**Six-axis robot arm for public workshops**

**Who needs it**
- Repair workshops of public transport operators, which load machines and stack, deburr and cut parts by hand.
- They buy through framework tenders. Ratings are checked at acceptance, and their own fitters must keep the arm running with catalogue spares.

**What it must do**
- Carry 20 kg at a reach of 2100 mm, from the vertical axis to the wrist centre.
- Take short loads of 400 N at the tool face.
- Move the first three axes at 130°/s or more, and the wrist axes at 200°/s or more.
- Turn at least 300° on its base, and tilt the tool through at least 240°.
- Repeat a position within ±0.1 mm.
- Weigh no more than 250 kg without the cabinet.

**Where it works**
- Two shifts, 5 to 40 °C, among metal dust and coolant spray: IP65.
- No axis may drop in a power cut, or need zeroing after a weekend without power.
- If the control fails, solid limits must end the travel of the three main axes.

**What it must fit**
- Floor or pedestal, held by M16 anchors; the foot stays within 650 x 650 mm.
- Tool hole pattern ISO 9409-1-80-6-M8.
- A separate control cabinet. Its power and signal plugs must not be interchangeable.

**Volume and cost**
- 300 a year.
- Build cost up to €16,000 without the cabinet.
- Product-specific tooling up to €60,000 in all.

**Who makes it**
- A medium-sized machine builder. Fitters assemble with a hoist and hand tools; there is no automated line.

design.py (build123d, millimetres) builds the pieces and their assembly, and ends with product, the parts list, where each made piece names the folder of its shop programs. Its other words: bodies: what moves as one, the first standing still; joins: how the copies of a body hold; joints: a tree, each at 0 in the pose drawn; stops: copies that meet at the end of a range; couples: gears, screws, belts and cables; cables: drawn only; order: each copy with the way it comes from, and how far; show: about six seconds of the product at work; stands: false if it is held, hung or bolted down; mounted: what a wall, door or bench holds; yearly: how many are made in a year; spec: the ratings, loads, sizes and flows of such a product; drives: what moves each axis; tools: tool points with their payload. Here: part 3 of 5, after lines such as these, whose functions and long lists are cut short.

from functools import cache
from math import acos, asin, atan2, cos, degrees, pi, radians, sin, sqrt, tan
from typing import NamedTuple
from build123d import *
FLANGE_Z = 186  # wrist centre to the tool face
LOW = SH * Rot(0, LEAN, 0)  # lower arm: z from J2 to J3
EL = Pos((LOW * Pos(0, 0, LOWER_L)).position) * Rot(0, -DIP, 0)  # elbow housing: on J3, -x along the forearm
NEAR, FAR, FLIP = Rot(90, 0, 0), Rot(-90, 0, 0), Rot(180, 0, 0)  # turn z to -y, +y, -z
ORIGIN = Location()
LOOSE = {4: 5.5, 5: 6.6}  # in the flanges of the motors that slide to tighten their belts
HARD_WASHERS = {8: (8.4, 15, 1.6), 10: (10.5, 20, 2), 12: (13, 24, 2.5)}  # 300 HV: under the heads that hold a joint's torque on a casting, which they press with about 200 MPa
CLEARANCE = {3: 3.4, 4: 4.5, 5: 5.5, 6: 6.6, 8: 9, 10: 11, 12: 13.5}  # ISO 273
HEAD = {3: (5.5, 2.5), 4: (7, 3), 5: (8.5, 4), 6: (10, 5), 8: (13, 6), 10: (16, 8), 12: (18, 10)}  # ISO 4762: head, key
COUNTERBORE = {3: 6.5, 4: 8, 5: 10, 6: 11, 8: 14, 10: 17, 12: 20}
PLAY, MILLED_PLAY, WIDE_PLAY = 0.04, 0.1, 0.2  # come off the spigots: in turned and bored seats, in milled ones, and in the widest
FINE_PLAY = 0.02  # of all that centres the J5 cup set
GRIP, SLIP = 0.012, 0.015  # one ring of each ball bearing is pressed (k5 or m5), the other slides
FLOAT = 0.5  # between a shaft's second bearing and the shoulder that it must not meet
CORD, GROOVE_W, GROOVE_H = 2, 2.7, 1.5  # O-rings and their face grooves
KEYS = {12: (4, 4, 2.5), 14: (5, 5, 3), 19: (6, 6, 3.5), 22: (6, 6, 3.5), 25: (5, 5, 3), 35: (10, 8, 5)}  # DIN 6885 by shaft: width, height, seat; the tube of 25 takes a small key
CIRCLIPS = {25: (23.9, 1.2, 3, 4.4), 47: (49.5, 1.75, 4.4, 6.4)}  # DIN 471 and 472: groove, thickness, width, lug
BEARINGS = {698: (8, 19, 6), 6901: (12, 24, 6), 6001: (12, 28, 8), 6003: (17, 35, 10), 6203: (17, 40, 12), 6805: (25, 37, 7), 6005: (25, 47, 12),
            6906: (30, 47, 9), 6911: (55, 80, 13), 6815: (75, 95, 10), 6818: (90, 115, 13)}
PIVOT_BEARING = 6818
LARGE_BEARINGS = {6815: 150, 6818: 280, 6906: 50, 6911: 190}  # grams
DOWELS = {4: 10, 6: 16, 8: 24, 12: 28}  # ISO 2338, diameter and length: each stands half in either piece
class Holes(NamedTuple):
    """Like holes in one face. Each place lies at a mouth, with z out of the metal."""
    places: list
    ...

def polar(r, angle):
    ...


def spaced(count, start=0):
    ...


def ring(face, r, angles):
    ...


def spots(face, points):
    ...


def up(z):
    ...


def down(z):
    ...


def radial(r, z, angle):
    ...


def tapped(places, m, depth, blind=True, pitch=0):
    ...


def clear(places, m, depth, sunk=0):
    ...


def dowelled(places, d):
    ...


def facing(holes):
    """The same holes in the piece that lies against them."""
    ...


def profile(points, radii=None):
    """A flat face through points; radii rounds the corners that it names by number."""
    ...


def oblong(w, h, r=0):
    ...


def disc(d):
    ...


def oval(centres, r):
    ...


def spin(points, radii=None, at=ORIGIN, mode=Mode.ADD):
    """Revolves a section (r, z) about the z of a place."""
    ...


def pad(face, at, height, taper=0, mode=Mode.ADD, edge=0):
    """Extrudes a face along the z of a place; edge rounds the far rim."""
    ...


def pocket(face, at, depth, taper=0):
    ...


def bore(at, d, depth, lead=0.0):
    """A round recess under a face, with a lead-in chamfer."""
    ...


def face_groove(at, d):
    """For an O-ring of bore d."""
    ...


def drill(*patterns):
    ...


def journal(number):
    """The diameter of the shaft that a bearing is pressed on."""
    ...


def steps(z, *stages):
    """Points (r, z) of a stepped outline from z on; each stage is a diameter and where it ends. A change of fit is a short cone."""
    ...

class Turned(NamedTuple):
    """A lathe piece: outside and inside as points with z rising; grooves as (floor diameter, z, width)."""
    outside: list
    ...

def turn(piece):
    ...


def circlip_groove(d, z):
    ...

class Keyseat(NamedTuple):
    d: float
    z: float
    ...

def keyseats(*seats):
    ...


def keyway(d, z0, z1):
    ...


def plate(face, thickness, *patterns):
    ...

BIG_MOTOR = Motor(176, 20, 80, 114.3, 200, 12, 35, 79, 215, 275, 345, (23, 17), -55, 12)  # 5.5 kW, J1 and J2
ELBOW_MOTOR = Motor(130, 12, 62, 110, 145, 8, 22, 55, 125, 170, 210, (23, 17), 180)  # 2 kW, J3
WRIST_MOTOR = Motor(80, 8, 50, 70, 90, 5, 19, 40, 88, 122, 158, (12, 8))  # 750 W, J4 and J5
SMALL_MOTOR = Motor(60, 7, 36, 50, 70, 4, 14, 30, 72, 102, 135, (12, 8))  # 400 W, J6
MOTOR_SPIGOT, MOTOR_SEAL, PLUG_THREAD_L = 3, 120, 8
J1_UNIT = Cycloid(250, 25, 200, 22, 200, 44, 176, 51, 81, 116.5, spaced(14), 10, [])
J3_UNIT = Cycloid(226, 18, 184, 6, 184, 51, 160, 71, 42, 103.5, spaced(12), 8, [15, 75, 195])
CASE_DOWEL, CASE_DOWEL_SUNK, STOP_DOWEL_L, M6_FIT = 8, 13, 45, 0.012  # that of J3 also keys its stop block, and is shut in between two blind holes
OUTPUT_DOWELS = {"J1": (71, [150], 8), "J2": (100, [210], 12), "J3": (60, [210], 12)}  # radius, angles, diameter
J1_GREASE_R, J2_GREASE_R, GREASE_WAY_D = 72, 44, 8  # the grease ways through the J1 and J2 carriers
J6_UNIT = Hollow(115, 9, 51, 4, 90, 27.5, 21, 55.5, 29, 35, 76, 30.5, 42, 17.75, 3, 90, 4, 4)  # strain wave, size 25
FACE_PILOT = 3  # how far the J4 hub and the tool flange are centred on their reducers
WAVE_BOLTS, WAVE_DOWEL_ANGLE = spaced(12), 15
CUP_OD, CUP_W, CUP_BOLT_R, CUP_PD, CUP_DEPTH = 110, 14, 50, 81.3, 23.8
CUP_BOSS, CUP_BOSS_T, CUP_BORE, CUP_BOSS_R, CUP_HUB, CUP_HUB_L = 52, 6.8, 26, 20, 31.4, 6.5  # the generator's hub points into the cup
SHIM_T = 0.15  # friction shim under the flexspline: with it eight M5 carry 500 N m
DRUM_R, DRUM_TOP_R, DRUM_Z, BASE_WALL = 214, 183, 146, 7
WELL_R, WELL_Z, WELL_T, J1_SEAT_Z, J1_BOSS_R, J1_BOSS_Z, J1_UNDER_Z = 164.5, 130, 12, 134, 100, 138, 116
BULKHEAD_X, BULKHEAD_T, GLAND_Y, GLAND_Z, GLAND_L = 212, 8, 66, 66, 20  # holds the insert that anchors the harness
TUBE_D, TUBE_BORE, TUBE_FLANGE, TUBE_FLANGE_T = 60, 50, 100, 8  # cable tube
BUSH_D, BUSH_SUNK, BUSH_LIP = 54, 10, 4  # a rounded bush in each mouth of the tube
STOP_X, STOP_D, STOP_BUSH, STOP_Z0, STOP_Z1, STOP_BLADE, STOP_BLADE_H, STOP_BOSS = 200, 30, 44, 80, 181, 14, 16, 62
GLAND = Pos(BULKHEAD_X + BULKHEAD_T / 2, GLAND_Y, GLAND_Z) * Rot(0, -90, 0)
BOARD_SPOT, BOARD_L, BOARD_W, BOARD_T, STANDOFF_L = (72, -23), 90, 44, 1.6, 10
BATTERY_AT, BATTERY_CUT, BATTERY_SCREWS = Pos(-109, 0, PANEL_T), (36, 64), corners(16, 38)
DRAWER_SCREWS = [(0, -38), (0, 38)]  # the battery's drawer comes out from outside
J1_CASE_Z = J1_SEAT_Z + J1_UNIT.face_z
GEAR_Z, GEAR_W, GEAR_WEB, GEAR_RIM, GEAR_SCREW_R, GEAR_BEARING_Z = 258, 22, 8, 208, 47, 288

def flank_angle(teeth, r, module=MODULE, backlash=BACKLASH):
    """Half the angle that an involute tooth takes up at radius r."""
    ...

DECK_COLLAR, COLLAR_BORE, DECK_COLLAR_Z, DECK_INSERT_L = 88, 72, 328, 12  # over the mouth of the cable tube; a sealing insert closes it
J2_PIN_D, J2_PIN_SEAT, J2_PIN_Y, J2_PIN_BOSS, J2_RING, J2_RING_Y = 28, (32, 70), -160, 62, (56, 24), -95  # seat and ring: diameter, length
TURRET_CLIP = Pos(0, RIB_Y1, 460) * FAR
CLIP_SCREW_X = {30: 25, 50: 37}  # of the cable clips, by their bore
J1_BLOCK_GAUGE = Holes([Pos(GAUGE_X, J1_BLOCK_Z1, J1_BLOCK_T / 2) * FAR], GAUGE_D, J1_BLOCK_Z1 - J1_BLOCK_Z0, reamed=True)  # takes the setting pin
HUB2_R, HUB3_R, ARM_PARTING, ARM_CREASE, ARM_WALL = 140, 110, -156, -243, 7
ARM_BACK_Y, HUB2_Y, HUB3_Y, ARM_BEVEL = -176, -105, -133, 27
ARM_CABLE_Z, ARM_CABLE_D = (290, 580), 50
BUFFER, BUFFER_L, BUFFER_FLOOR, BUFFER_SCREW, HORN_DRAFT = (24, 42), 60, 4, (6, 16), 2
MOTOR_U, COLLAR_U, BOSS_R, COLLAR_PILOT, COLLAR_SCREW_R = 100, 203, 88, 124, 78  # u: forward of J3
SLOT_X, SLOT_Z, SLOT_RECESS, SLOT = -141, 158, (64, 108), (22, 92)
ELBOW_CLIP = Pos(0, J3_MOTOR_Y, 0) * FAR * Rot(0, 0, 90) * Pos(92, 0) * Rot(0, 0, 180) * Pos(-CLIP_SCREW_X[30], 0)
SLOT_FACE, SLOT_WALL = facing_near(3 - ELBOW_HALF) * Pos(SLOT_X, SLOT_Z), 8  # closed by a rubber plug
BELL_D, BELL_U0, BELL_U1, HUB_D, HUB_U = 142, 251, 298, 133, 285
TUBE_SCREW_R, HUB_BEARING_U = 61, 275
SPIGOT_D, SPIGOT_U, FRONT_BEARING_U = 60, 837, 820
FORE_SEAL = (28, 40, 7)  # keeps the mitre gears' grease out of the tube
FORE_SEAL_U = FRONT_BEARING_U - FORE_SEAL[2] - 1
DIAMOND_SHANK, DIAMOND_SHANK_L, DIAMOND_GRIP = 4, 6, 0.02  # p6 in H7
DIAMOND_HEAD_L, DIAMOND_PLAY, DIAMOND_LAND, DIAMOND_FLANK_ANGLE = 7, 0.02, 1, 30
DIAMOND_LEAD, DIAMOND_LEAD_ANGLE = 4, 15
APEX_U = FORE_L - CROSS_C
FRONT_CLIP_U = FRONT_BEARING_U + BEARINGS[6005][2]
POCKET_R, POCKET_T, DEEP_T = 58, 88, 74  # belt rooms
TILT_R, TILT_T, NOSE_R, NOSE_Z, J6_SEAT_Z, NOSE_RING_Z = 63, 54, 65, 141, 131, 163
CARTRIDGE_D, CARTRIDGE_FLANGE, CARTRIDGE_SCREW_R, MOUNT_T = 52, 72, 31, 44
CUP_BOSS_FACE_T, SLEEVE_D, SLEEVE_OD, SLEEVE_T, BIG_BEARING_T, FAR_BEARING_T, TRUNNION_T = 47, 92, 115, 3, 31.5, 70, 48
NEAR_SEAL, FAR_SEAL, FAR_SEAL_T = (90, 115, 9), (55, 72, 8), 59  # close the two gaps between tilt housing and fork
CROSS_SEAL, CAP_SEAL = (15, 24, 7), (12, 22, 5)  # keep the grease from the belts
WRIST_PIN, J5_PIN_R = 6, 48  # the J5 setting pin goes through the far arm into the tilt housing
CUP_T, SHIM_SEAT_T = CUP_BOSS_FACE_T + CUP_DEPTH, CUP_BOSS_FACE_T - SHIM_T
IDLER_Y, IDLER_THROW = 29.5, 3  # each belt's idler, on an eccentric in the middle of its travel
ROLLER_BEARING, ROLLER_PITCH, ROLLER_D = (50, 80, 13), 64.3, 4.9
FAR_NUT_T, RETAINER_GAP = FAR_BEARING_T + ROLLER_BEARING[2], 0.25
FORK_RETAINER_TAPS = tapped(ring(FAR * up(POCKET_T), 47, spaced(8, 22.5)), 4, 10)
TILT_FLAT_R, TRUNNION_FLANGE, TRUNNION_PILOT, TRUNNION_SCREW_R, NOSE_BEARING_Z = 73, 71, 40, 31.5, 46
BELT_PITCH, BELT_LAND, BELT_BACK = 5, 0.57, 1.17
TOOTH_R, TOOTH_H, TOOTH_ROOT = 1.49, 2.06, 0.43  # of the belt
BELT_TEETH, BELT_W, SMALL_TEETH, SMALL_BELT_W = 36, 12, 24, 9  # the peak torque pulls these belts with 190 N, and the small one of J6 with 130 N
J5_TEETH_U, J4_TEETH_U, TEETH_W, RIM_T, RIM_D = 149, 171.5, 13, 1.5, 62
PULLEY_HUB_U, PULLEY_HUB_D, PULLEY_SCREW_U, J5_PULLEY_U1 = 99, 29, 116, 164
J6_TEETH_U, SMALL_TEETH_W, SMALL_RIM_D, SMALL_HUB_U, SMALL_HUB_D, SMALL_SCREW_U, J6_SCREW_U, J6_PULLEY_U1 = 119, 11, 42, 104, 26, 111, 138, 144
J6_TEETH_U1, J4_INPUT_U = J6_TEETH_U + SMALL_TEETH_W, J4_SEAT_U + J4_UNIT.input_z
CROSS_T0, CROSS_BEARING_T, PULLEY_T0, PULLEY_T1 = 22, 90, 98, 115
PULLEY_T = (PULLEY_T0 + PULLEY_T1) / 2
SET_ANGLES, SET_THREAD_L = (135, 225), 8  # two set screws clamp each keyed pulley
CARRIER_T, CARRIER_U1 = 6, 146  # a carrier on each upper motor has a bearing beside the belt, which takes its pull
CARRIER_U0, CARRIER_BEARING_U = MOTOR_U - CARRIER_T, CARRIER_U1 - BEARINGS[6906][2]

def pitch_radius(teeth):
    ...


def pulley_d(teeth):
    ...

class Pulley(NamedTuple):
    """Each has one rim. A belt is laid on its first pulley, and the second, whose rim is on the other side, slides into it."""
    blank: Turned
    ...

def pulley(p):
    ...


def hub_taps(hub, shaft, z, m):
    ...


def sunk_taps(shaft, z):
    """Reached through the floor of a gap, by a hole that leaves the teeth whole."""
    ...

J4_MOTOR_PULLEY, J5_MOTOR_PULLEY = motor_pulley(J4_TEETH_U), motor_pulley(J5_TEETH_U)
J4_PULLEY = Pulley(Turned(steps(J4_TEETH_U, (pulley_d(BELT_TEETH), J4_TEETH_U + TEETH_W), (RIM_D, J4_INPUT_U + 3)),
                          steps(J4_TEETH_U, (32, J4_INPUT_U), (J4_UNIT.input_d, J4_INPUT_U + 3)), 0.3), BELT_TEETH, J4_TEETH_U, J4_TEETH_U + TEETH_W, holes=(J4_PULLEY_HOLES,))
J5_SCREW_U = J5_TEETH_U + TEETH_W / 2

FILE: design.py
J5_PULLEY = Pulley(Turned(steps(J5_TEETH_U, (pulley_d(BELT_TEETH), J5_TEETH_U + TEETH_W), (RIM_D, J5_PULLEY_U1)), steps(J5_TEETH_U, (25, J5_PULLEY_U1)), 0.3),
                   BELT_TEETH, J5_TEETH_U, J5_TEETH_U + TEETH_W, 25, sunk_taps(25, J5_SCREW_U))
WRIST_PULLEY = Pulley(Turned(steps(-8.5, (15, -7.5), (RIM_D, -6.5), (pulley_d(BELT_TEETH), 7), (15, 8.5)), steps(-8.5, (12, 8.5)), 0.3), BELT_TEETH, -6.5, 7, 12, sunk_taps(12, 0))
J6_MOTOR_PULLEY = Pulley(Turned(steps(SMALL_HUB_U, (SMALL_HUB_D, J6_TEETH_U - RIM_T), (SMALL_RIM_D, J6_TEETH_U), (pulley_d(SMALL_TEETH), J6_TEETH_U1)),
                                steps(SMALL_HUB_U, (SMALL_MOTOR.shaft, J6_TEETH_U1)), 0.3),
                         SMALL_TEETH, J6_TEETH_U, J6_TEETH_U1, SMALL_MOTOR.shaft, (hub_taps(SMALL_HUB_D, SMALL_MOTOR.shaft, SMALL_SCREW_U, 4),))
J6_PULLEY = Pulley(Turned(steps(J6_TEETH_U, (pulley_d(SMALL_TEETH), J6_TEETH_U1), (SMALL_RIM_D, J6_TEETH_U1 + RIM_T), (SMALL_HUB_D, J6_PULLEY_U1)), steps(J6_TEETH_U, (12, J6_PULLEY_U1)), 0.3),
                   SMALL_TEETH, J6_TEETH_U, J6_TEETH_U1, 12, (hub_taps(SMALL_HUB_D, 12, J6_SCREW_U, 4),))
CARRIER_FLANGE, CARRIER_D, CARRIER_BORE = 104, 56, 40
CARRIER = Turned(steps(CARRIER_U0, (CARRIER_FLANGE, MOTOR_U), (WRIST_MOTOR.pilot, MOTOR_U + CARRIER_T), (CARRIER_D, CARRIER_U1)),
                 steps(CARRIER_U0, (WRIST_MOTOR.pilot, CARRIER_U0 + MOTOR_SPIGOT + 0.5), (CARRIER_BORE, CARRIER_BEARING_U - FLOAT), (BEARINGS[6906][1], CARRIER_U1)))
CARRIER_FLATS = oblong(WRIST_MOTOR.square, WRIST_MOTOR.square)
CARRIER_HOLES = Holes(WRIST_MOTOR.screws(down(CARRIER_U0)), LOOSE[WRIST_MOTOR.screw], CARRIER_T)
CARRIER_WINDOWS = Holes([radial(CARRIER_D / 2, PULLEY_SCREW_U, a) for a in SET_ANGLES], 12, (CARRIER_D - CARRIER_BORE) / 2 + 1)  # for the pulley's set screws
IDLER_T0, IDLER_T1 = PULLEY_T - BEARINGS[6203][2] / 2, PULLEY_T + BEARINGS[6203][2] / 2
ECCENTRIC = Turned(steps(POCKET_T, (21, IDLER_T0), (journal(6203), IDLER_T1)), None, 0.3)
ECCENTRIC_SCREW = clear([Pos(IDLER_THROW, 0, IDLER_T1)], 6, IDLER_T1 - POCKET_T)
ECCENTRIC_PIN = Holes([Pos(-5, 0, IDLER_T1)], 3, 6, blind=True)  # a pin turns it until the belt is tight; the screw then clamps it


def make_j4_motor_pulley():
    return pulley(J4_MOTOR_PULLEY)


def make_j5_motor_pulley():
    return pulley(J5_MOTOR_PULLEY)


def make_j6_motor_pulley():
    return pulley(J6_MOTOR_PULLEY)


def make_j4_pulley():
    return pulley(J4_PULLEY)


def make_j5_pulley():
    return pulley(J5_PULLEY)


def make_j6_pulley():
    return pulley(J6_PULLEY)


@cache
def make_wrist_pulley():
    return pulley(WRIST_PULLEY)


@cache
def make_motor_carrier():
    with BuildPart() as carrier:
        turn(CARRIER)
        pad(CARRIER_FLATS, up(CARRIER_U0), CARRIER_U1 - CARRIER_U0, mode=Mode.INTERSECT)
        drill(CARRIER_HOLES, CARRIER_WINDOWS)
    return carrier.part


# ---------------------------------------------------------------- shafts through the forearm and in the wrist
class Mitre(NamedTuple):
    """Straight mitre gear: the cone's apex at the origin, the hub toward +z."""
    module: float
    face: float
    bore: int
    hub: float
    back: float
    seat: float  # diameter of the face at its back
    screw: int
    screw_z: float


MITRE_TEETH = 24
OUTER_MITRE, NEAR_MITRE = Mitre(2, 8.5, 25, 38, 48, 29, 5, 37), Mitre(2, 8.5, 12, 24, MOUNT_T, 16, 4, 35)
INNER_MITRE, LONG_MITRE = Mitre(1.25, 5.5, 12, 22, 26, 20, 4, 20.5), Mitre(1.25, 5.5, 12, 24, MOUNT_T, 16, 4, 35)
WASHER_T, NEEDLE_OD, NEEDLE_L, OUTER_D, OUTER_BORE, INNER_D = 1.5, 16, 14, 30, 15, 12  # the outer shaft is precision tube
NEEDLE_SEAT, NEEDLE_SUNK = NEEDLE_OD - 0.02, 0.2  # N6, for a drawn cup; it lies between a shoulder and a thrust washer
OUTER_U0, OUTER_U1 = J6_PULLEY_U1 + WASHER_T, APEX_U - INNER_MITRE.back - WASHER_T
INNER_U0, INNER_U1 = J6_TEETH_U, APEX_U - 12.5
BUSH_U, BUSH_L = 490, 24  # stops the inner shaft from whirling; it is packed with grease, and the tip of a screw in the outer shaft holds it by a hole
LAND_U = FORE_SEAL_U - 30  # from here to the front bearing the shaft is hardened and plunge-ground for the forearm's seal
OUTER_CLIPS = (J5_TEETH_U - CIRCLIPS[25][1] - 0.1, J5_PULLEY_U1)
OUTER_SHAFT = Turned(steps(OUTER_U0, (25, HUB_BEARING_U - 1), (journal(6805), HUB_BEARING_U + BEARINGS[6805][2]), (27.5, HUB_U + 3), (OUTER_D, LAND_U),
                           (FORE_SEAL[0], FRONT_BEARING_U), (journal(6005), FRONT_CLIP_U - 0.5), (25, OUTER_U1)),
                     steps(OUTER_U0, (NEEDLE_SEAT, OUTER_U0 + NEEDLE_L + NEEDLE_SUNK), (OUTER_BORE, OUTER_U1 - NEEDLE_L - NEEDLE_SUNK), (NEEDLE_SEAT, OUTER_U1)), 0.3,
                     tuple(circlip_groove(25, u) for u in OUTER_CLIPS))
OUTER_KEYS = [Keyseat(25, (J5_TEETH_U + J5_PULLEY_U1) / 2, 12), Keyseat(25, APEX_U - OUTER_MITRE.screw_z, 12)]
BUSH_TAP = tapped([radial(OUTER_D / 2, BUSH_U + BUSH_L / 2, 0)], 3, (OUTER_D - OUTER_BORE) / 2 + 0.5, blind=False)._replace(sink=(COUNTERBORE[3], 2.5))
BUSH_BORE, BUSH_MOUTH, BUSH_LEAD, BUSH_PLAY = INNER_D + 0.06, 13.4, 3, 0.2  # it floats in the drawn bore on a film of grease, which damps the shaft
MIDDLE_BUSH = Turned(steps(0, (OUTER_BORE - BUSH_PLAY, BUSH_L)), [(BUSH_MOUTH / 2, 0), *steps(BUSH_LEAD, (BUSH_BORE, BUSH_L - BUSH_LEAD)), (BUSH_MOUTH / 2, BUSH_L)], 0.2)
BUSH_HOLE = Holes([radial(OUTER_BORE / 2, BUSH_L / 2, 0)], 3.1, 2)
INNER_SHAFT = Turned(steps(INNER_U0, (INNER_D, INNER_U1)), None, 0.2)
INNER_KEYS = [Keyseat(12, INNER_U0 + 10, 14), Keyseat(12, APEX_U - INNER_MITRE.screw_z, 10)]
CROSS_SHAFT = Turned(steps(CROSS_T0, (12, MOUNT_T), (journal(6001), MOUNT_T + BEARINGS[6001][2]), (CROSS_SEAL[0], CROSS_BEARING_T), (journal(6001), PULLEY_T0 - 0.5), (12, PULLEY_T1)), None, 0.3)
CROSS_KEYS = [Keyseat(12, LONG_MITRE.screw_z, 10), Keyseat(12, PULLEY_T, 14)]
SMALL_BEARING_T, CAP_BEARING_T = 51, 86
CAP_LAND_T = CAP_BEARING_T + BEARINGS[6901][2]  # from here to the pulley the shaft is hardened and plunge-ground for the cap's seal
J5_SHAFT = Turned(steps(SMALL_BEARING_T, (journal(698), SMALL_BEARING_T + BEARINGS[698][2]), (11, 59), (17, CUP_T - CUP_HUB_L), (14, CAP_BEARING_T), (journal(6901), CAP_LAND_T), (12, PULLEY_T1)), None, 0.3)
J5_KEYS = [Keyseat(14, CUP_T + 6, 12), CROSS_KEYS[1]]
J6_INPUT_Z, J6_FACE_Z = J6_SEAT_Z + J6_UNIT.input_z, J6_SEAT_Z + J6_UNIT.face_z
J6_SHAFT = Turned(steps(CROSS_T0, (12, MOUNT_T), (journal(6003), NOSE_BEARING_Z + BEARINGS[6003][2]), (21, J6_INPUT_Z - 4), (J6_UNIT.input_d, J6_INPUT_Z), (J6_UNIT.bore - PLAY, J6_INPUT_Z + 3)), None, 0.3)
J6_SHAFT_HOLES = clear(ring(down(J6_INPUT_Z - 4), J6_UNIT.input_r, spaced(6)), 3, 4)


def turned(piece, *patterns, seats=()):
    with BuildPart() as part:
        turn(piece)
        drill(*patterns)
        keyseats(*seats)
    return part.part


def make_outer_shaft():
    return turned(OUTER_SHAFT, BUSH_TAP, seats=OUTER_KEYS)


def make_middle_bush():
    return turned(MIDDLE_BUSH, BUSH_HOLE)


def make_inner_shaft():
    return turned(INNER_SHAFT, seats=INNER_KEYS)


@cache
def make_cross_shaft():
    return turned(CROSS_SHAFT, seats=CROSS_KEYS)


def make_j5_input_shaft():
    return turned(J5_SHAFT, seats=J5_KEYS)


def make_j6_input_shaft():
    return turned(J6_SHAFT, J6_SHAFT_HOLES, seats=CROSS_KEYS[:1])


# ---------------------------------------------------------------- bearing carriers in the wrist
CROSS_SEAL_T, END_PLAY = 60.5, 0.2  # the inner bearing takes the gear's thrust, and the outer one floats
CROSS_BORE = steps(MOUNT_T, (BEARINGS[6001][1], MOUNT_T + BEARINGS[6001][2]), (CROSS_SEAL[1], CROSS_SEAL_T), (21, CROSS_BEARING_T - END_PLAY), (BEARINGS[6001][1], PULLEY_T0))
CARTRIDGE = Turned(steps(MOUNT_T, (CARTRIDGE_D - PLAY, POCKET_T), (CARTRIDGE_FLANGE, POCKET_T + 6), (42, PULLEY_T0)), CROSS_BORE)
CARTRIDGE_HOLES = clear(ring(up(POCKET_T + 6), CARTRIDGE_SCREW_R, spaced(4, 45)), 4, 6)
NUT, NUT_PITCH, NUT_FACE, NUT_SLOT = (50, 70, 11), 1.5, 61, (6, 2.5)  # KM 10, DIN 981; thread locker secures it, as the retainer leaves no room for a tab washer
TRUNNION_SEAT, TRUNNION_THREAD_T = ROLLER_BEARING[0] - 0.01, (FAR_NUT_T + 2, FAR_NUT_T + NUT[2] + 1)
TRUNNION = Turned(steps(MOUNT_T, (TRUNNION_PILOT - PLAY, TRUNNION_T), (TRUNNION_FLANGE, TILT_T), (FAR_SEAL[0], FAR_BEARING_T), (TRUNNION_SEAT, FAR_NUT_T), (NUT[0], TRUNNION_THREAD_T[1]), (42, PULLEY_T0)),
                  CROSS_BORE, 0.5, ((47.7, FAR_NUT_T - 1, 3),))
RETAINER_T0, RETAINER_T1 = POCKET_T + RETAINER_GAP, POCKET_T + RETAINER_GAP + 5
RETAINER = Turned(steps(FAR_NUT_T, (ROLLER_BEARING[1] - WIDE_PLAY, RETAINER_T0), (110, RETAINER_T1)), steps(FAR_NUT_T, (FAR_SEAL[1], RETAINER_T1)), 0.3)
RETAINER_HOLES = clear([FAR.inverse() * place * up(RETAINER_T1 - POCKET_T) for place in FORK_RETAINER_TAPS.places], 4, RETAINER_T1 - RETAINER_T0)
RETAINER_WINDOW = Holes([Pos(0, -J5_PIN_R, RETAINER_T1)], 9, RETAINER_T1 - RETAINER_T0)  # for the setting pin and its plug
TRUNNION_HOLES = clear(ring(up(TILT_T), TRUNNION_SCREW_R, spaced(6)), 4, TILT_T - TRUNNION_T)
# One ground bore of the sleeve centres the circular spline and the cap on the bearing that carries the flexspline
SLEEVE_SEAT = BEARINGS[PIVOT_BEARING][0] - SLIP
J5_SLEEVE = Turned(steps(BIG_BEARING_T, (SLEEVE_SEAT, TILT_T + FLOAT), (SLEEVE_D - PLAY, CUP_T - SLEEVE_T), (SLEEVE_OD - WIDE_PLAY, POCKET_T)),
                   steps(BIG_BEARING_T, (84, CUP_T), (CUP_OD, POCKET_T)), 0.3)
SLEEVE_HOLES = clear(ring(up(CUP_T), CUP_BOLT_R, WAVE_BOLTS), 5, SLEEVE_T)
CLAMP_T0, CLAMP_T1 = CUP_BOSS_FACE_T + CUP_BOSS_T, CUP_BOSS_FACE_T + CUP_BOSS_T + 4
CLAMP_RING = Turned(steps(CUP_BOSS_FACE_T - 3, (CUP_BORE - FINE_PLAY, CLAMP_T0), (CUP_BOSS, CLAMP_T1)), steps(CUP_BOSS_FACE_T - 3, (16, SMALL_BEARING_T - FLOAT / 2), (BEARINGS[698][1], CLAMP_T1)))
CLAMP_HOLES = clear(ring(up(CLAMP_T1), CUP_BOSS_R, spaced(8)), 5, CLAMP_T1 - CLAMP_T0)
CAP_T0, CAP_T1, CAP_TOP = CUP_T + CUP_W, 91.5, 97.3
J5_CAP = Turned(steps(CAP_T0, (CUP_OD - FINE_PLAY, CAP_T1), (44, CAP_TOP)), steps(CAP_T0, (84, CAP_T0 + 1), (BEARINGS[6901][1], CAP_BEARING_T + BEARINGS[6901][2]), (CAP_SEAL[1], CAP_TOP)), 0.3)
CAP_HOLES = clear(ring(up(CAP_T1), CUP_BOLT_R, WAVE_BOLTS), 5, CAP_T1 - CAP_T0)


@cache
def make_cartridge():
    return turned(CARTRIDGE, CARTRIDGE_HOLES)


def make_trunnion():
    return turned(TRUNNION, TRUNNION_HOLES)


def make_bearing_retainer():
    return turned(RETAINER, RETAINER_HOLES, RETAINER_WINDOW)


def make_j5_sleeve():
    return turned(J5_SLEEVE, SLEEVE_HOLES)


def make_clamp_ring():
    return turned(CLAMP_RING, CLAMP_HOLES)


@cache
def make_eccentric():
    return turned(ECCENTRIC, ECCENTRIC_SCREW, ECCENTRIC_PIN)


def make_j5_cap():
    return turned(J5_CAP, CAP_HOLES)


# ---------------------------------------------------------------- nose and tool flange
NOSE_SEAL, RING_Z0 = (70, 90, 10), J6_SEAT_Z + J6_UNIT.flange
FLANGE_D, FLANGE_Z0, RECESS_D, RECESS_H, TOOL_R = 124, 164, 50, 6, 40  # ISO 9409-1-80-6-M8
NOSE_RING = Turned(steps(RING_Z0, (J6_UNIT.od, NOSE_RING_Z)), steps(RING_Z0, (J6_UNIT.body, J6_FACE_Z - 0.5), (82, NOSE_RING_Z - NOSE_SEAL[2]), (NOSE_SEAL[1], NOSE_RING_Z)))
NOSE_RING_HOLES = clear(ring(up(NOSE_RING_Z), J6_UNIT.bolt_r, WAVE_BOLTS), 4, NOSE_RING_Z - RING_Z0, 5)
TOOL_FLANGE = Turned(steps(J6_FACE_Z - FACE_PILOT, (J6_UNIT.recess - PLAY, J6_FACE_Z), (NOSE_SEAL[0], FLANGE_Z0), (FLANGE_D, FLANGE_Z)),
                     steps(J6_FACE_Z - FACE_PILOT, (J6_UNIT.shaft + 2, J6_FACE_Z + 2), (0, FLANGE_Z - RECESS_H), (RECESS_D, FLANGE_Z)), 1)
FLANGE_CLOCK = Rot(0, 0, 15)  # puts its own screws between the tool's
FLANGE_HOLES = clear(ring(FLANGE_CLOCK * up(FLANGE_Z), J6_UNIT.face_r, WAVE_BOLTS), 4, FLANGE_Z - J6_FACE_Z, 19)
TOOL_TAPS = tapped(ring(up(FLANGE_Z), TOOL_R, spaced(6, 30)), 8, 14)
TOOL_DOWEL = Holes(ring(up(FLANGE_Z), TOOL_R, [0]), 8, 10, blind=True, reamed=True)
FLANGE_DOWEL = facing(J6_UNIT.dowel_hole(FLANGE_CLOCK * up(J6_FACE_Z)))
J6_PIN_AT = polar(J6_UNIT.bolt_r, 195)  # the J6 setting pin goes through the flange into the nose ring
FLANGE_PIN = Holes([Pos(*J6_PIN_AT, FLANGE_Z)], WRIST_PIN, FLANGE_Z - FLANGE_Z0, reamed=True)
NOSE_PIN = Holes([Pos(*J6_PIN_AT, NOSE_RING_Z)], WRIST_PIN, 8, blind=True, reamed=True)


def make_nose_ring():
    return turned(NOSE_RING, NOSE_RING_HOLES, NOSE_PIN)


def make_tool_flange():
    return turned(TOOL_FLANGE, FLANGE_HOLES, FLANGE_DOWEL, FLANGE_PIN, TOOL_TAPS, TOOL_DOWEL)


# ---------------------------------------------------------------- bought: motors
def lathed(outside, inside=None, *patterns):
    return turned(Turned(outside, inside, 0.4), *patterns)


def motor_section(m):
    """Square, with a hollow at each corner for the screws."""
    half, flat, hollow = m.square / 2, m.flat / 2, (m.circle / 2 - 0.9 * HEAD[m.screw][0]) / sqrt(2)
    with BuildSketch(mode=Mode.PRIVATE) as sketch:
        with BuildLine():
            for angle in spaced(4):
                a, b, c, d = (Vector(p).rotate(Axis.Z, angle) for p in ((half, -flat), (half, flat), (hollow, hollow), (flat, half)))
                Line(a, b)
                ThreePointArc(b, c, d)
        make_face()
    return sketch.face() if sketch.face().normal_at().Z > 0 else -sketch.face()


def motor_socket(m, k):
    d = m.threads[k]
    if m.aim:
        pad(oblong(d + 8, d + 8, 4), m.socket_feet[k], d + 8, edge=3)
    else:
        pad(disc(d + 3), m.socket_feet[k], 2)
    pad(disc(d), m.sockets[k], PLUG_THREAD_L)


@cache
def motor_frame(m):
    with BuildPart() as frame:
        pad(oblong(m.square, m.square, m.square / 11), up(-m.flange), m.flange)
        pad(motor_section(m), up(-m.stator), m.stator - m.flange)
        pad(disc(m.pilot - PLAY), ORIGIN, MOTOR_SPIGOT)
        bore(down(-m.stator), m.square / 2 + 1, m.stator - m.flange - 4)
        bore(up(MOTOR_SPIGOT), m.shaft + 0.1, m.stator)
        drill(Holes(m.screws(down(-m.flange)), LOOSE.get(m.screw, CLEARANCE[m.screw]), m.flange))
    return frame.part


def shaft_key(d, z, length):
    pad(oval(length - KEYS[d][0], KEYS[d][0] / 2), Keyseat(d, z, length).floor, KEYS[d][1])


def end_taps(m):
    return [tapped([up(m.shaft_l)], m.end_screw, 28)] if m.end_screw else []


@cache
def motor_rotor(m):
    with BuildPart() as rotor:
        turn(Turned(steps(-m.brake - 10, (m.shaft, 0.1 - m.stator), (m.square / 2, -m.flange - 4.1), (m.shaft, m.shaft_l))))
        shaft_key(m.shaft, m.shaft_l * 0.68, m.shaft_l * 0.55)
        drill(*end_taps(m))
    return rotor.part


@cache
def motor_brake(m):
    with BuildPart() as brake:
        pad(motor_section(m), up(-m.brake), m.brake - m.stator)
        chamfer(brake.edges().filter_by(Plane.XY), 0.8)
        bore(up(-m.stator), m.shaft + 0.1, m.brake - m.stator)
        motor_socket(m, 0)
    return brake.part


@cache
def motor_encoder(m):
    with BuildPart() as encoder:
        pad(motor_section(m), up(-m.length), m.length - m.brake)
        chamfer(encoder.faces().sort_by(Axis.Z)[0].edges(), 1.5)
        bore(up(-m.brake), m.shaft + 0.1, 11)
        motor_socket(m, 1)
        if m == WRIST_MOTOR:
            pad(oblong(22, 20, 3), Rot(0, 0, 180) * m.socket_feet[1], 9, edge=2)  # cap of the terminals
    return encoder.part


def plug_length(d):
    return 2 * d + 10


@cache
def plug(d):
    length = plug_length(d)
    return lathed(steps(0, (d + 3, 0.4 * length), (d + 1, 0.8 * length), (d - 1, length)), steps(0, (d, PLUG_THREAD_L + 1), (0, length)))


# ---------------------------------------------------------------- bought: reducers, their teeth not drawn
def case_holes(u):
    if u == J1_UNIT:
        return [tapped(ring(down(0), u.bolt_r, u.bolts), u.screw, u.flange, blind=False)]
    return [clear(ring(up(u.flange), u.bolt_r, u.bolts), u.screw, u.flange, u.screw + 1), Holes(ring(up(u.flange), u.bolt_r, u.dowels), CASE_DOWEL, u.flange)]


def carrier_taps(u, groups):
    return [tapped(ring(up(u.face_z), r, angles), m, m + 10) for r, angles, m in groups]


def carrier_dowels(u, joint):
    r, angles, d = OUTPUT_DOWELS[joint]
    return dowelled(ring(up(u.face_z), r, angles), d)


def cycloid_case(u):
    with BuildPart() as case:
        turn(Turned(steps(-u.spigot_l, (u.spigot - WIDE_PLAY, 0), (u.od, u.flange), (u.body, u.body_z)), steps(-u.spigot_l, (u.carrier + 0.2, 2), (u.carrier + 8.2, 30), (u.carrier + 0.2, u.body_z)), 1))
        face_groove(down(0), u.seals[0])
        drill(*case_holes(u))
    return case.part


def cycloid_carrier(u, groups, joint):
    with BuildPart() as carrier:
        turn(Turned(steps(1 - u.spigot_l, (u.carrier, 2.1), (u.carrier + 8, 29.9), (u.carrier - WIDE_PLAY, u.face_z)), steps(1 - u.spigot_l, (u.bore, u.face_z)), 1))
        face_groove(up(u.face_z), u.seals[1])
        drill(*carrier_taps(u, groups), carrier_dowels(u, joint))
        if u != J3_UNIT:
            drill(Holes([Pos(0, -J1_GREASE_R if u == J1_UNIT else J2_GREASE_R, u.face_z)], GREASE_WAY_D, u.face_z + u.spigot_l))
    return carrier.part


SLEEVE_TOP = J1_CASE_Z - GEAR_Z - GEAR_W + GEAR_WEB
SLEEVE_TAPS = tapped(ring(down(SLEEVE_TOP), GEAR_SCREW_R, spaced(6)), 6, 12, blind=False)


def j1_input_sleeve():
    return lathed(steps(SLEEVE_TOP - 4, (72, SLEEVE_TOP), (110, SLEEVE_TOP + 12), (J1_UNIT.bore - 0.1, J1_UNIT.face_z - 6)), steps(SLEEVE_TOP - 4, (64, J1_UNIT.face_z - 6)), SLEEVE_TAPS)


def input_tap(u, m):
    return tapped([radial(u.bore / 2 - 1, m.shaft_l / 2, 90)], 8, (u.bore - m.shaft) / 2 + 0.5, blind=False)


def input_gear(u, m, length):
    """On the motor's shaft; z from the motor's face."""
    with BuildPart() as gear:
        turn(Turned(steps(8, (u.bore - 2, m.shaft_l + 6), (u.bore * 0.6, length - 14), (u.bore - 2, length)), steps(8, (m.shaft, m.shaft_l + 1), (0, length))))
        keyway(m.shaft, 8, m.shaft_l + 1)
        drill(input_tap(u, m))
    return gear.part


def wave_taps(w):
    return tapped(ring(up(w.face_z), w.face_r, WAVE_BOLTS), w.face_screw, 2 * w.face_screw + 1), tapped(ring(down(w.input_z), w.input_r, spaced(6)), w.input_screw, 4.5, blind=False)


def wave_housing(w):
    front = w.face_z - FACE_PILOT - 1
    return lathed(steps(-w.depth, (w.body - PLAY, 0), (w.od, w.flange), (w.front - PLAY, front)), steps(-w.depth, (w.shaft + 0.9, 2), (w.face_d + 0.9, front)),
                  clear(ring(up(w.flange), w.bolt_r, WAVE_BOLTS), w.screw, w.flange))


def wave_output(w):
    return lathed(steps(2.3, (w.face_d, w.face_z)), steps(2.3, (w.shaft + 0.9, w.face_z - FACE_PILOT - 0.5), (w.recess, w.face_z)), wave_taps(w)[0], w.dowel_hole(up(w.face_z)))


def wave_input(w):
    return lathed(steps(w.input_z, (w.input_d, -w.depth - 0.4), (w.shaft, w.face_z + 1)), steps(w.input_z, (w.bore, w.face_z + 1)), wave_taps(w)[1])


def circular_spline():
    return lathed(steps(0, (CUP_OD - FINE_PLAY, CUP_W)), steps(0, (CUP_PD + 0.1, CUP_W)), clear(ring(up(CUP_W), CUP_BOLT_R, WAVE_BOLTS), 5, CUP_W))


def flexspline():
    r, low, boss = CUP_PD / 2 - 0.3, -CUP_DEPTH, CUP_BOSS / 2
    with BuildPart() as cup:
        spin([(CUP_BORE / 2, low), (boss, low), (boss, low + 0.5), (r - 4, low + 0.5), (r - 0.5, low + 4), (r - 0.5, -1), (r, 0), (r, CUP_W), (r - 1.5, CUP_W),
              (r - 1.5, low + 4.5), (r - 4.5, low + 1.5), (boss, low + 1.5), (boss, low + CUP_BOSS_T), (CUP_BORE / 2, low + CUP_BOSS_T)])
        drill(clear(ring(up(low + CUP_BOSS_T), CUP_BOSS_R, spaced(8)), 5, CUP_BOSS_T))
    return cup.part


def friction_shim():
    return plate(disc(CUP_BOSS) - disc(CUP_BORE + 0.2), SHIM_T, clear(ring(up(SHIM_T), CUP_BOSS_R, spaced(8)), 5, SHIM_T))


GENERATOR_TAPS = hub_taps(CUP_HUB, 14, -CUP_HUB_L / 2, 4)


def wave_generator():
    with BuildPart() as generator:
        turn(Turned(steps(-CUP_HUB_L, (CUP_HUB, 0), (CUP_PD - 4, CUP_W - 0.3)), steps(-CUP_HUB_L, (14, CUP_W - 0.3)), 0.3))
        keyway(14, -CUP_HUB_L, CUP_W)
        drill(GENERATOR_TAPS)
    return generator.part


# ---------------------------------------------------------------- bought: gears, belts, bearings, seals
def mitre_tap(g):
    return tapped([radial(g.hub / 2, g.screw_z, 90)], g.screw, (g.hub - g.bore) / 2 + 0.5, blind=False)


@cache
def mitre_gear(g):
    r, lean = g.module * MITRE_TEETH / 2, g.module / sqrt(2)
    cone, teeth = r * sqrt(2), MITRE_TEETH * sqrt(2)  # of the spur gear that the back cone unrolls to
    toe = 1 - g.face / cone
    tip, rim = Vector(r + lean, r - lean), Vector(r - 1.6 * lean, r + 1.6 * lean)
    flank = [(cone + h * g.module, 180 / teeth - flank_angle(teeth, cone + h * g.module, g.module, 0.15)) for h in (-1.2, 0, 1.1)]

    def gap(size):
        with BuildLine(Plane((0, 0, 2 * r * size), (1, 0, -1), (1, 0, 1)), mode=Mode.PRIVATE) as line:
            for side in (1, -1):
                ThreePointArc(*[polar(size * radius, side * angle) for radius, angle in flank])
            for radius, angle in (flank[0], flank[-1]):
                Line(polar(size * radius, angle), polar(size * radius, -angle))
        return line.wire()

    cutter = Solid.make_loft([gap(toe - 0.03), gap(1.03)], ruled=True)
    with BuildPart() as gear:
        spin([(g.bore / 2, rim.Y * toe), *[(p.X, p.Y) for p in (rim * toe, tip * toe, tip, rim)], *steps(rim.Y, (g.hub, g.back - 2.5), (g.seat, g.back)), (g.bore / 2, g.back)])
        add([Rot(0, 0, a) * cutter for a in spaced(MITRE_TEETH, 180 / MITRE_TEETH)], mode=Mode.SUBTRACT)
        keyway(g.bore, 0, g.back)
        drill(mitre_tap(g))
    return gear.part


def belt_line(wheels, offset):
    """Anticlockwise round wheels (x, y, pitch radius), offset outward; an idler on the belt's back has a negative radius."""
    strands = []
    for a, b in zip(wheels, wheels[1:] + wheels[:1]):
        way = Vector(*b[:2]) - Vector(*a[:2])
        angle = degrees(atan2(way.Y, way.X) - acos((a[2] - b[2]) / way.length))
        strands.append([Vector(x, y) + polar(r + offset, angle) for x, y, r in (a, b)])
    with BuildLine(mode=Mode.PRIVATE) as line:
        for (start, end), (following, _) in zip(strands, strands[1:] + strands[:1]):
            Line(start, end)
            TangentArc(end, following, tangent=end - start)
    return line.wire(), strands[0][0]


def belt_tooth():
    """It stands toward +y on the pitch line, with its root fillets just inside the belt."""
    centre = Vector(0, BELT_LAND + TOOTH_H - TOOTH_R)
    rise = TOOTH_H - TOOTH_R - TOOTH_ROOT + 0.02
    fillet_centre = centre + (sqrt((TOOTH_R + TOOTH_ROOT) ** 2 - rise**2), -rise)
    neck, foot = centre + (fillet_centre - centre).normalized() * TOOTH_R, fillet_centre - (0, TOOTH_ROOT)
    with BuildSketch(mode=Mode.PRIVATE) as tooth:
        with BuildLine():
            ThreePointArc(neck, centre + (0, TOOTH_R), (-neck.X, neck.Y))
            for side in (1, -1):
                TangentArc((side * foot.X, foot.Y), (side * neck.X, neck.Y), tangent=(-side, 0))
                Line((side * foot.X, foot.Y), (0, 0))
        make_face()
    return tooth.face() if tooth.face().normal_at().Z > 0 else -tooth.face()


@cache
def timing_belt(teeth, centres, width, idler=False, phase=0):
    """Round two like pulleys, the first on the origin, the second on +x."""
    r = pitch_radius(teeth)
    wheels = [(0, 0, r), (centres, 0, r)] + [(centres / 2, IDLER_Y, -BEARINGS[6203][1] / 2 - BELT_BACK)] * idler
    pitch_line, start = belt_line(wheels, 0)
    count, first = round(pitch_line.length / BELT_PITCH), pitch_line.param_at_point(start)
    with BuildPart() as belt:
        with BuildSketch(Plane.XY.offset(-width / 2)):
            make_face(belt_line(wheels, BELT_BACK)[0].edges())
            make_face(belt_line(wheels, pulley_d(teeth) / 2 - r)[0].edges(), mode=Mode.SUBTRACT)
            shares, tooth = [(first + (k + phase) / count) % 1 for k in range(count)], belt_tooth()
            add([Plane(pitch_line @ share, pitch_line % share, (0, 0, 1)).location * tooth for share in shares])
        extrude(amount=width)
    return belt.part


@cache
def sleeve(bore_d, od, length):
    with BuildPart() as part:
        pad(disc(od) - disc(bore_d), ORIGIN, length)
    return part.part

@cache
def bearing_ring(number, outer):
    d, od, width = BEARINGS[number]
    race, band = d + 0.32 * (od - d), d + 0.6 * (od - d)
    rim = od if number == PIVOT_BEARING else od - SLIP
    with BuildPart() as part:
        pad(disc(rim) - disc(race + 0.1) if outer else disc(race) - disc(d), ORIGIN, width)
        if number in LARGE_BEARINGS and outer:
            pad(disc(band + 0.1), up(width / 4 - 0.02), width / 2 + 0.04, mode=Mode.SUBTRACT)
        elif number in LARGE_BEARINGS:
            pad(disc(band) - disc(race), up(width / 4), width / 2)
    return part.part


def roller_ring(outer):
    (d, od, width), r, half = ROLLER_BEARING, ROLLER_PITCH / 2, ROLLER_D / sqrt(2)
    face, ridge, rim = (r + 0.25, r + 0.25 + half, od / 2) if outer else (r - 0.25, r + half, d / 2)
    track = [(face, 0), (face, width / 2 - half), (ridge, width / 2), (face, width / 2 + half), (face, width)]
    edge = 0.6 if outer else -0.6
    with BuildPart() as part:
        spin([*track, (rim - edge, width), (rim, width - 0.6), (rim, 0.6), (rim - edge, 0)])
    return part.part


@cache
def o_ring(d):
    return Solid.make_torus((d + CORD) / 2, CORD / 2)


@cache
def shaft_seal(d, od, width):
    """Its lip looks toward +z."""
    r, h = d / 2, (od - d) / 2
    case = [(r + a * h, b * width) for a, b in ((0.93, 0), (1, 0.1), (1, 0.9), (0.93, 1), (0.76, 1), (0.72, 0.28))]
    lip = [(r + a * width, b * width) for a, b in ((0.3, 0.28), (0.25, 0.42), (0.4, 0.6), (0.36, 0.88), (0.23, 0.95), (0, 0.72), (0.2, 0.28), (0.22, 0))]
    with BuildPart() as seal:
        spin(case + lip)
    return seal.part


# ---------------------------------------------------------------- bought: fasteners
def hexagon(across):
    return profile([polar(across / sqrt(3), a) for a in spaced(6)])


def shank(m, length):
    return [(0, -length), (m / 2 - 0.6, -length), (m / 2, 0.6 - length), (m / 2, 0)]


@cache
def cap_screw(m, length):
    d, key = HEAD[m]
    with BuildPart() as screw:
        spin([*shank(m, length), (d / 2, 0), (d / 2, 0.9 * m), (0.44 * d, m), (0, m)])
        pocket(hexagon(key), up(m), 0.55 * m)
    return screw.part


@cache
def button_screw(m, length):
    with BuildPart() as screw:
        spin([*shank(m, length), (0.95 * m, 0), (0.95 * m, 0.1 * m), (0.75 * m, 0.4 * m), (0.38 * m, 0.55 * m), (0, 0.55 * m)], {6: m})
        pocket(hexagon(m - 2), up(0.55 * m), 0.35 * m)
    return screw.part


@cache
def set_screw(m, length, key):
    with BuildPart() as screw:
        spin([*shank(m, length), (0, 0)])
        pocket(hexagon(key), ORIGIN, 0.4 * length)
    return screw.part


@cache
def dowel_pin(d, length):
    return turned(Turned(steps(0, (d, length)), None, d / 10))


def diamond_pin(hole):
    """z = 0 on the shoulder, the head toward +z, its two lands toward +y and -y."""
    r, shank_r, land = (hole - DIAMOND_PLAY) / 2, (DIAMOND_SHANK + DIAMOND_GRIP) / 2, DIAMOND_LAND / 2
    tip_r, edge, land_y = r - DIAMOND_LEAD * tan(radians(DIAMOND_LEAD_ANGLE)), DIAMOND_SHANK / 10, sqrt(r * r - land * land)
    ridge = land + land_y * tan(radians(DIAMOND_FLANK_ANGLE))
    apex = ridge / tan(radians(DIAMOND_FLANK_ANGLE))
    with BuildPart() as pin:
        spin([(0, -DIAMOND_SHANK_L), (shank_r - edge, -DIAMOND_SHANK_L), (shank_r, edge - DIAMOND_SHANK_L), (shank_r, 0),
              (r, 0), (r, DIAMOND_HEAD_L - DIAMOND_LEAD), (tip_r, DIAMOND_HEAD_L), (0, DIAMOND_HEAD_L)])
        pad(disc(2 * hole) - profile([(ridge, 0), (0, apex), (-ridge, 0), (0, -apex)]), ORIGIN, DIAMOND_HEAD_L, mode=Mode.SUBTRACT)
    return pin.part


@cache
def parallel_key(width, length):
    return plate(oval(length - width, width / 2), width)


@cache
def circlip(d):
    groove, thickness, width, lug = CIRCLIPS[d]
    out = 1 if groove < d else -1
    r, gap = groove / 2, 0.16 * d
    with BuildPart() as clip:
        with BuildSketch():
            rims = [disc(groove), Pos(0.2 * width * out, 0) * disc(groove + 1.6 * width * out)][::out]
            add(rims[1] - rims[0])
            lugs = Pos(-r - out * lug / 2, 0) * oblong(2 * lug + gap, gap + 2 * lug)
            add(lugs & (disc(max(groove, groove + 2 * out * lug)) - disc(min(groove, groove + 2 * out * lug))))
            with Locations((-r, 0)):
                Rectangle(groove, gap, mode=Mode.SUBTRACT)
            with PolarLocations(r + out * lug / 2, 2, 180 - degrees((gap + lug) / 2 / (r + out * lug / 2)), 4 * degrees((gap + lug) / 2 / (r + out * lug / 2))):
                Circle(0.22 * lug, mode=Mode.SUBTRACT)
        extrude(amount=thickness)
    return clip.part


def lock_nut():
    d, od, height = NUT
    with BuildPart() as nut:
        spin([(d / 2, 0), (NUT_FACE / 2, 0), (od / 2, 2.6), (od / 2, height), (d / 2, height)])
        for angle in spaced(4):
            pad(oblong(2 * NUT_SLOT[1], NUT_SLOT[0]), Rot(0, 0, angle) * Pos(od / 2, 0), height, mode=Mode.SUBTRACT)
    return nut.part


@cache
def buffer_plate():
    return plate(oblong(*BUFFER, 2), BUFFER_FLOOR, clear([up(BUFFER_FLOOR)], BUFFER_SCREW[0], BUFFER_FLOOR))


@cache
def buffer_pad():
    with BuildPart() as part:
        pad(oblong(*BUFFER, 2) - disc(COUNTERBORE[BUFFER_SCREW[0]]), up(BUFFER_FLOOR), BUFFER_L - BUFFER_FLOOR, edge=1.5)
    return part.part


def stop_ring():
    return lathed(steps(0, J2_RING), steps(0, (J2_PIN_D - 0.4, J2_RING[1])))


def stop_bush():
    return lathed(steps(0, (STOP_BUSH + 0.4, DRUM_Z - STOP_Z0)), steps(0, (STOP_D - 0.4, DRUM_Z - STOP_Z0)))


@cache
def tube_bush():
    mouth, lip = TUBE_BORE / 2 - 0.5, TUBE_D / 2 - 1
    with BuildPart() as bush:
        spin([(mouth, -BUSH_SUNK), (BUSH_D / 2 + 0.02, -BUSH_SUNK), (BUSH_D / 2 + 0.02, 0), (lip, 0), (lip, BUSH_LIP), (mouth, BUSH_LIP)], {5: 3.5})
    return bush.part


def cable_insert(outside, joints, shift=0, *more):
    """Slit rubber, punched under size for the cables of those joints, so that it grips and seals each."""
    holes = [((x, y + shift), d) for joint in joints for (x, y), d in zip(IN_BUNDLE[joint], (POWER_D[joint], SIGNAL_D))] + list(more)
    top, bottom = outside[-1][1], outside[0][1]
    return turned(Turned(outside, None, 1.5), *[Holes([Pos(*spot, top)], d - CABLE_GRIP, top - bottom) for spot, d in holes])


def spool(d, width, flange):
    return steps(-width / 2 - 2, (flange, -width / 2), (d, width / 2), (flange, width / 2 + 2))


@cache
def grommet():
    """Grips the eight cables and closes the arm."""
    return cable_insert(spool(ARM_CABLE_D + 2, ARM_WALL, ARM_CABLE_D + 6), UPPER_JOINTS)


def deck_insert():
    """Turns with the turret, and closes the cable tube and the base under it."""
    return cable_insert(steps(-DECK_INSERT_L, (COLLAR_BORE + 2.8, 0), (COLLAR_BORE + 6, 2)), IN_BUNDLE, BUNDLE_Y)


def clip_insert(bore_d, joints, shift=0):
    """Fills a P-clip, whose screw draws the band tight round it."""
    return cable_insert(spool(bore_d + 1, CLIP_W, bore_d + 3), joints, shift)


def slot_plug():
    width, height = SLOT
    with BuildPart() as bung:
        pad(oblong(width + 3, height + 3, 3), ORIGIN, 1)
        pad(oblong(width + 1, height + 1, 2.5), down(0), SLOT_WALL)
        pad(oblong(width + 3, height + 3, 3), down(-SLOT_WALL), 1.5, 30)
        pocket(oblong(width - 5, height - 5, 1), up(1), SLOT_WALL)
    return bung.part


def harness_seal():
    """Grips the twelve cables and the base's earth lead, and closes the connector box."""
    return cable_insert(steps(0, (TUBE_BORE + 2, GLAND_L)), IN_BUNDLE, BUNDLE_Y, (EARTH_IN_BUNDLE, EARTH_D))


def gauge_cap():
    return lathed(steps(-10, (J1_BLOCK_GAUGE.d + 0.09, 0), (20, 3)), steps(-10, (J1_BLOCK_GAUGE.d - 2, 1), (0, 3)))


# ---------------------------------------------------------------- bought: electrics
CLIP_LINER, CLIP_W = 1.8, 15
SOCKET_BACK, BATTERY_DEPTH, SERRATED = 22, 24, (5.3, 10, 1.2)
STANDOFF_THREADS = Holes([ORIGIN], 3, 6, 0.5), Holes([up(STANDOFF_L)], 3, 6, 0.5)


def clip_height(bore_d):
    return bore_d / 2 + CLIP_LINER + 1


def clip_band(bore_d):
    z, leg = clip_height(bore_d), CLIP_SCREW_X[bore_d] + 7.5
    with BuildPart() as band:
        pad(oblong(leg, CLIP_W), Pos(leg / 2, 0), 2)
        pad(disc(2 * z), Pos(0, CLIP_W / 2, z) * NEAR, CLIP_W)
        pad(disc(2 * z - 2), Pos(0, CLIP_W / 2, z) * NEAR, CLIP_W, mode=Mode.SUBTRACT)
        drill(clear([Pos(CLIP_SCREW_X[bore_d], 0, 2)], 6, 2))
    return band.part


def clip_liner(bore_d):
    z = clip_height(bore_d)
    with BuildPart() as liner:
        pad(disc(2 * z - 2) - disc(bore_d), Pos(0, CLIP_W / 2, z) * NEAR, CLIP_W)
    return liner.part


def heavy_connector(s):
    """Bulkhead housing with its insert and its locking lever."""
    columns = int(s.length - 28) // 7
    with BuildPart() as socket:
        pad(oblong(s.length + 10, 43, 4), ORIGIN, 4)
        pad(oblong(s.length - 8, 40, 2) - Pos(0, 6) * oblong(s.length - 13, 40), Pos(0, -16, 14), 10)
        pad(oblong(s.length - 12, 40, 5), up(4), 24)
        pocket(oblong(s.length - 20, 33, 3), up(28), 14)
        pad(oblong(s.length - 20, 33, 3), up(-SOCKET_BACK), SOCKET_BACK)
        drill(Holes(spots(up(14), [(7 * (k - (columns - 1) / 2), y) for k in range(columns) for y in (-9, 0, 9)]), 3, 10), clear(spots(up(4), s.screws), 4, 4))
    return socket.part


def battery_room(inset):
    return oblong(*[size - 2 * inset for size in BATTERY_CUT], 3)


def battery_holder():
    with BuildPart() as holder:
        pad(oblong(44, 88, 4), ORIGIN, 4)
        pad(battery_room(0.5), down(0), BATTERY_DEPTH)
        pocket(battery_room(2), up(4), BATTERY_DEPTH + 2)
        drill(clear(spots(up(4), BATTERY_SCREWS + DRAWER_SCREWS), 4, 4))
    return holder.part


DRAWER_HOLES = clear(spots(up(9), DRAWER_SCREWS), 4, 5)


def battery_pack():
    """The holder's drawer, with the cells."""
    with BuildPart() as pack:
        pad(battery_room(2.2), down(4), BATTERY_DEPTH + 2)
        pad(battery_room(-1), up(4), 5, edge=2)
        pad(oblong(12, 88, 4), up(4), 5)
        drill(DRAWER_HOLES)
    return pack.part


@cache
def standoff():
    with BuildPart() as part:
        pad(hexagon(5.5), ORIGIN, STANDOFF_L)
        spin([*shank(3, 6), (0, 0)])
        bore(up(STANDOFF_L), 3, 6)
    return part.part


def ring_terminal():
    with BuildPart() as terminal:
        pad(disc(10) - disc(5.3), ORIGIN, 1)
        pad(oblong(5, 8), Pos(0, 8), 1)
        pad(oblong(6, 12), Pos(0, 16), 5, edge=2)
    return terminal.part


# ---------------------------------------------------------------- the way of the harness
# All twelve cables are gripped in the base's bulkhead and next in the turret's deck: J1 twists them over 600 mm, by 290 of the 360 degrees a metre that they bear.
# The loop across J3 is 620 long from grommet to clip; with the elbow fully open, bends of 60 radius take 530 of it
POWER_D, SIGNAL_D, EARTH_D = {"J1": 13, "J2": 13, "J3": 10, "J4": 8, "J5": 8, "J6": 8}, 6, 4
IN_BUNDLE = {"J1": [(8, 23.5), (18, 14)], "J2": [(-8, 23.5), (-18, 14)], "J3": [(0, 0), polar(10.5, 50)], "J4": [polar(10, 0), polar(10.5, 310)],
             "J5": [polar(10, 100), polar(10.5, 150)], "J6": [polar(10, 200), polar(10.5, 255)]}  # power, encoder
BUNDLE_Y, EARTH_IN_BUNDLE, CABLE_GRIP, UPPER_JOINTS = -8, (18, -3), 0.4, list(IN_BUNDLE)[2:]
CLIP_AT_TURRET, CLIP_AT_ELBOW = ((at * up(clip_height(d))).position for at, d in ((TURRET_CLIP, 50), (ELBOW_CLIP, 30)))
ARM_WALL_Y, GROMMET_LEAD, CLIP_LEAD = ARM_BACK_Y - ARM_WALL / 2, 11, 12
DECK_EXIT, WHOLE_BUNDLE, ARM_ENTRY, ARM_EXIT = 6, 9, 12, 16  # by their numbers in the trunk
# body, frame, point, direction
TRUNK = [("base", GLAND, (0, 0, -GLAND_L / 2), (0, 0, 1)), ("base", GLAND, (0, 0, GLAND_L / 2), (0, 0, 1)), ("base", ORIGIN, (45, 140, 42), (-1, 0, 0)),
         ("base", ORIGIN, (-12, 66, 38), (0.15, -1, 0)), ("base", ORIGIN, (0, 0, J1_UNDER_Z - TUBE_FLANGE_T - BUSH_LIP), (0, 0, 1)),
         ("turret", ORIGIN, (0, 0, DECK_COLLAR_Z - DECK_INSERT_L), (0, 0, 1)), ("turret", ORIGIN, (0, 0, DECK_COLLAR_Z), (0, 0, 1)),
         *[("turret", ORIGIN, CLIP_AT_TURRET + (0, 0, side * CLIP_LEAD), (0, 0, 1)) for side in (-1, 1)],
         ("turret", LOW, (120, 5, 300), (0, 0, 1)), ("lower arm", LOW, (75, -40, 560), (-0.3, -1, 0)), ("lower arm", LOW, (35, -105, 420), (-0.2, -0.1, -1)),
         *[("lower arm", LOW, (0, ARM_WALL_Y + side * GROMMET_LEAD, ARM_CABLE_Z[0]), (0, -1, 0)) for side in (1, -1)],
         ("lower arm", LOW, (0, -250, ARM_CABLE_Z[0] + 62), (0, 0, 1)), ("lower arm", LOW, (0, -250, ARM_CABLE_Z[1] - 62), (0, 0, 1)),
         *[("lower arm", LOW, (0, ARM_WALL_Y + side * GROMMET_LEAD, ARM_CABLE_Z[1]), (0, 1, 0)) for side in (-1, 1)],
         ("lower arm", LOW, (20, -50, 515), (0.4, 0.8, -0.5)), ("lower arm", LOW, (90, 95, 545), (0.4, 0.5, 0.8)), ("elbow", LOW, (70, 65, 665), (-0.6, -0.7, 0.3)),
         *[("elbow", EL, CLIP_AT_ELBOW + (side * CLIP_LEAD, 0, 0), (1, 0, 0)) for side in (-1, 1)]]


def xyz(vector):
    return [round(v, 5) for v in vector]


def station(body, frame, point, way):
    return [body, xyz((frame * Pos(point)).position), xyz((Location((0, 0, 0), frame.orientation) * Pos(way)).position.normalized())]


def bundle_frames():
    """The bundle's section at each point of the trunk, untwisted, with z along it."""
    across, frames = Vector(0, -5, 1).normalized(), []
    for _, point, way in (station(*s) for s in TRUNK):
        way = Vector(way)
        if frames:
            before = frames[-1].z_axis.direction
            across -= (before + way) * (across.dot(way) / (1 + before.dot(way)))
        frames.append(Plane(point, across, way).location)
    return frames


BUNDLE = bundle_frames()

# ---------------------------------------------------------------- where every copy goes, in the order of assembly
places, bodies, joins = {}, {"base": []}, []
MOTORS = {BIG_MOTOR: "5.5 kW motor", ELBOW_MOTOR: "2 kW motor", WRIST_MOTOR: "750 W motor", SMALL_MOTOR: "400 W motor"}


def along(place, length=1):
    return xyz(place.z_axis.direction * length)


def last(piece):
    return f"{piece}-{len(places[piece])}"


def enter(body, piece, *where):
    """Enters copies on a body, and gives the step that lays them down."""
    names = []
    for place in where:
        places.setdefault(piece, []).append(place)
        names.append(last(piece))
    bodies.setdefault(body, []).extend(names)
    return {"put": names}


def coming(place, travel):
    """Along the z of a place, from below it if travel is negative."""
    return {"from": along(place, 1 if travel > 0 else -1), "travel": abs(travel)}


def put(body, piece, at, travel, **joined):
    where = at if isinstance(at, list) else [at]
    step = enter(body, piece, *where)
    joins.extend([name, last(host), how] for how, host in joined.items() for name in step["put"])
    return step | coming(where[0], travel)


def together(*parts):
    return parts[0] | {"put": [name for part in parts for name in part["put"]]}


def aside(name, *parts):
    return {"group": name, "steps": list(parts)}


def group(name, place, travel, *parts):
    """Built aside and put in at once."""
    return aside(name, *parts), {"put": ["@" + name]} | coming(place, travel)


def screws(body, frame, holes, length, kind="Cap screw"):
    m = next(m for m, d in CLEARANCE.items() if d == holes.d)
    return put(body, f"{kind} M{m}x{length}", [frame * seat for seat in holes.seats], length + holes.sink[1] + 30)


def washered_screws(body, frame, holes, length):
    m = next(m for m, d in CLEARANCE.items() if d == holes.d)
    raised = holes._replace(sink=(holes.sink[0], holes.sink[1] - HARD_WASHERS[m][2]))
    return [put(body, f"Hard washer M{m}", [frame * seat for seat in holes.seats], holes.sink[1] + 30), screws(body, frame, raised, length)]


def dowels(body, frame, holes, host):
    length = DOWELS[holes.d]
    return put(body, "Dowel pin" if holes.d == CASE_DOWEL else f"Dowel pin {holes.d}x{length}", [frame * place * up(-length / 2) for place in holes.places], 40, press=host)


def screws_from_aside(body, frame, holes, length):
    """Round the forearm, one by one."""
    step = screws(body, frame, holes, length)
    outward = [(frame * Pos(seat.position.X, seat.position.Y)).position - frame.position for seat in holes.seats]
    return [{"put": [name], "path": [along(frame * seat, length + 5), xyz(2 * way)]} for name, seat, way in zip(step["put"], holes.seats, outward)]


def grub(body, frame, shaft, z, m, length, angle=90, travel=40):
    """A set screw with its tip on the shaft."""
    return put(body, f"Set screw M{m}x{length}", frame * radial(shaft / 2 + length, z, angle), travel)


def two_grubs(body, frame, shaft, z, m, length):
    return [grub(body, frame, shaft, z, m, length, angle) for angle in SET_ANGLES]


def key(body, frame, seat):
    return put(body, f"Key {KEYS[seat.d][0]}x{seat.length}", frame * seat.floor, 40)
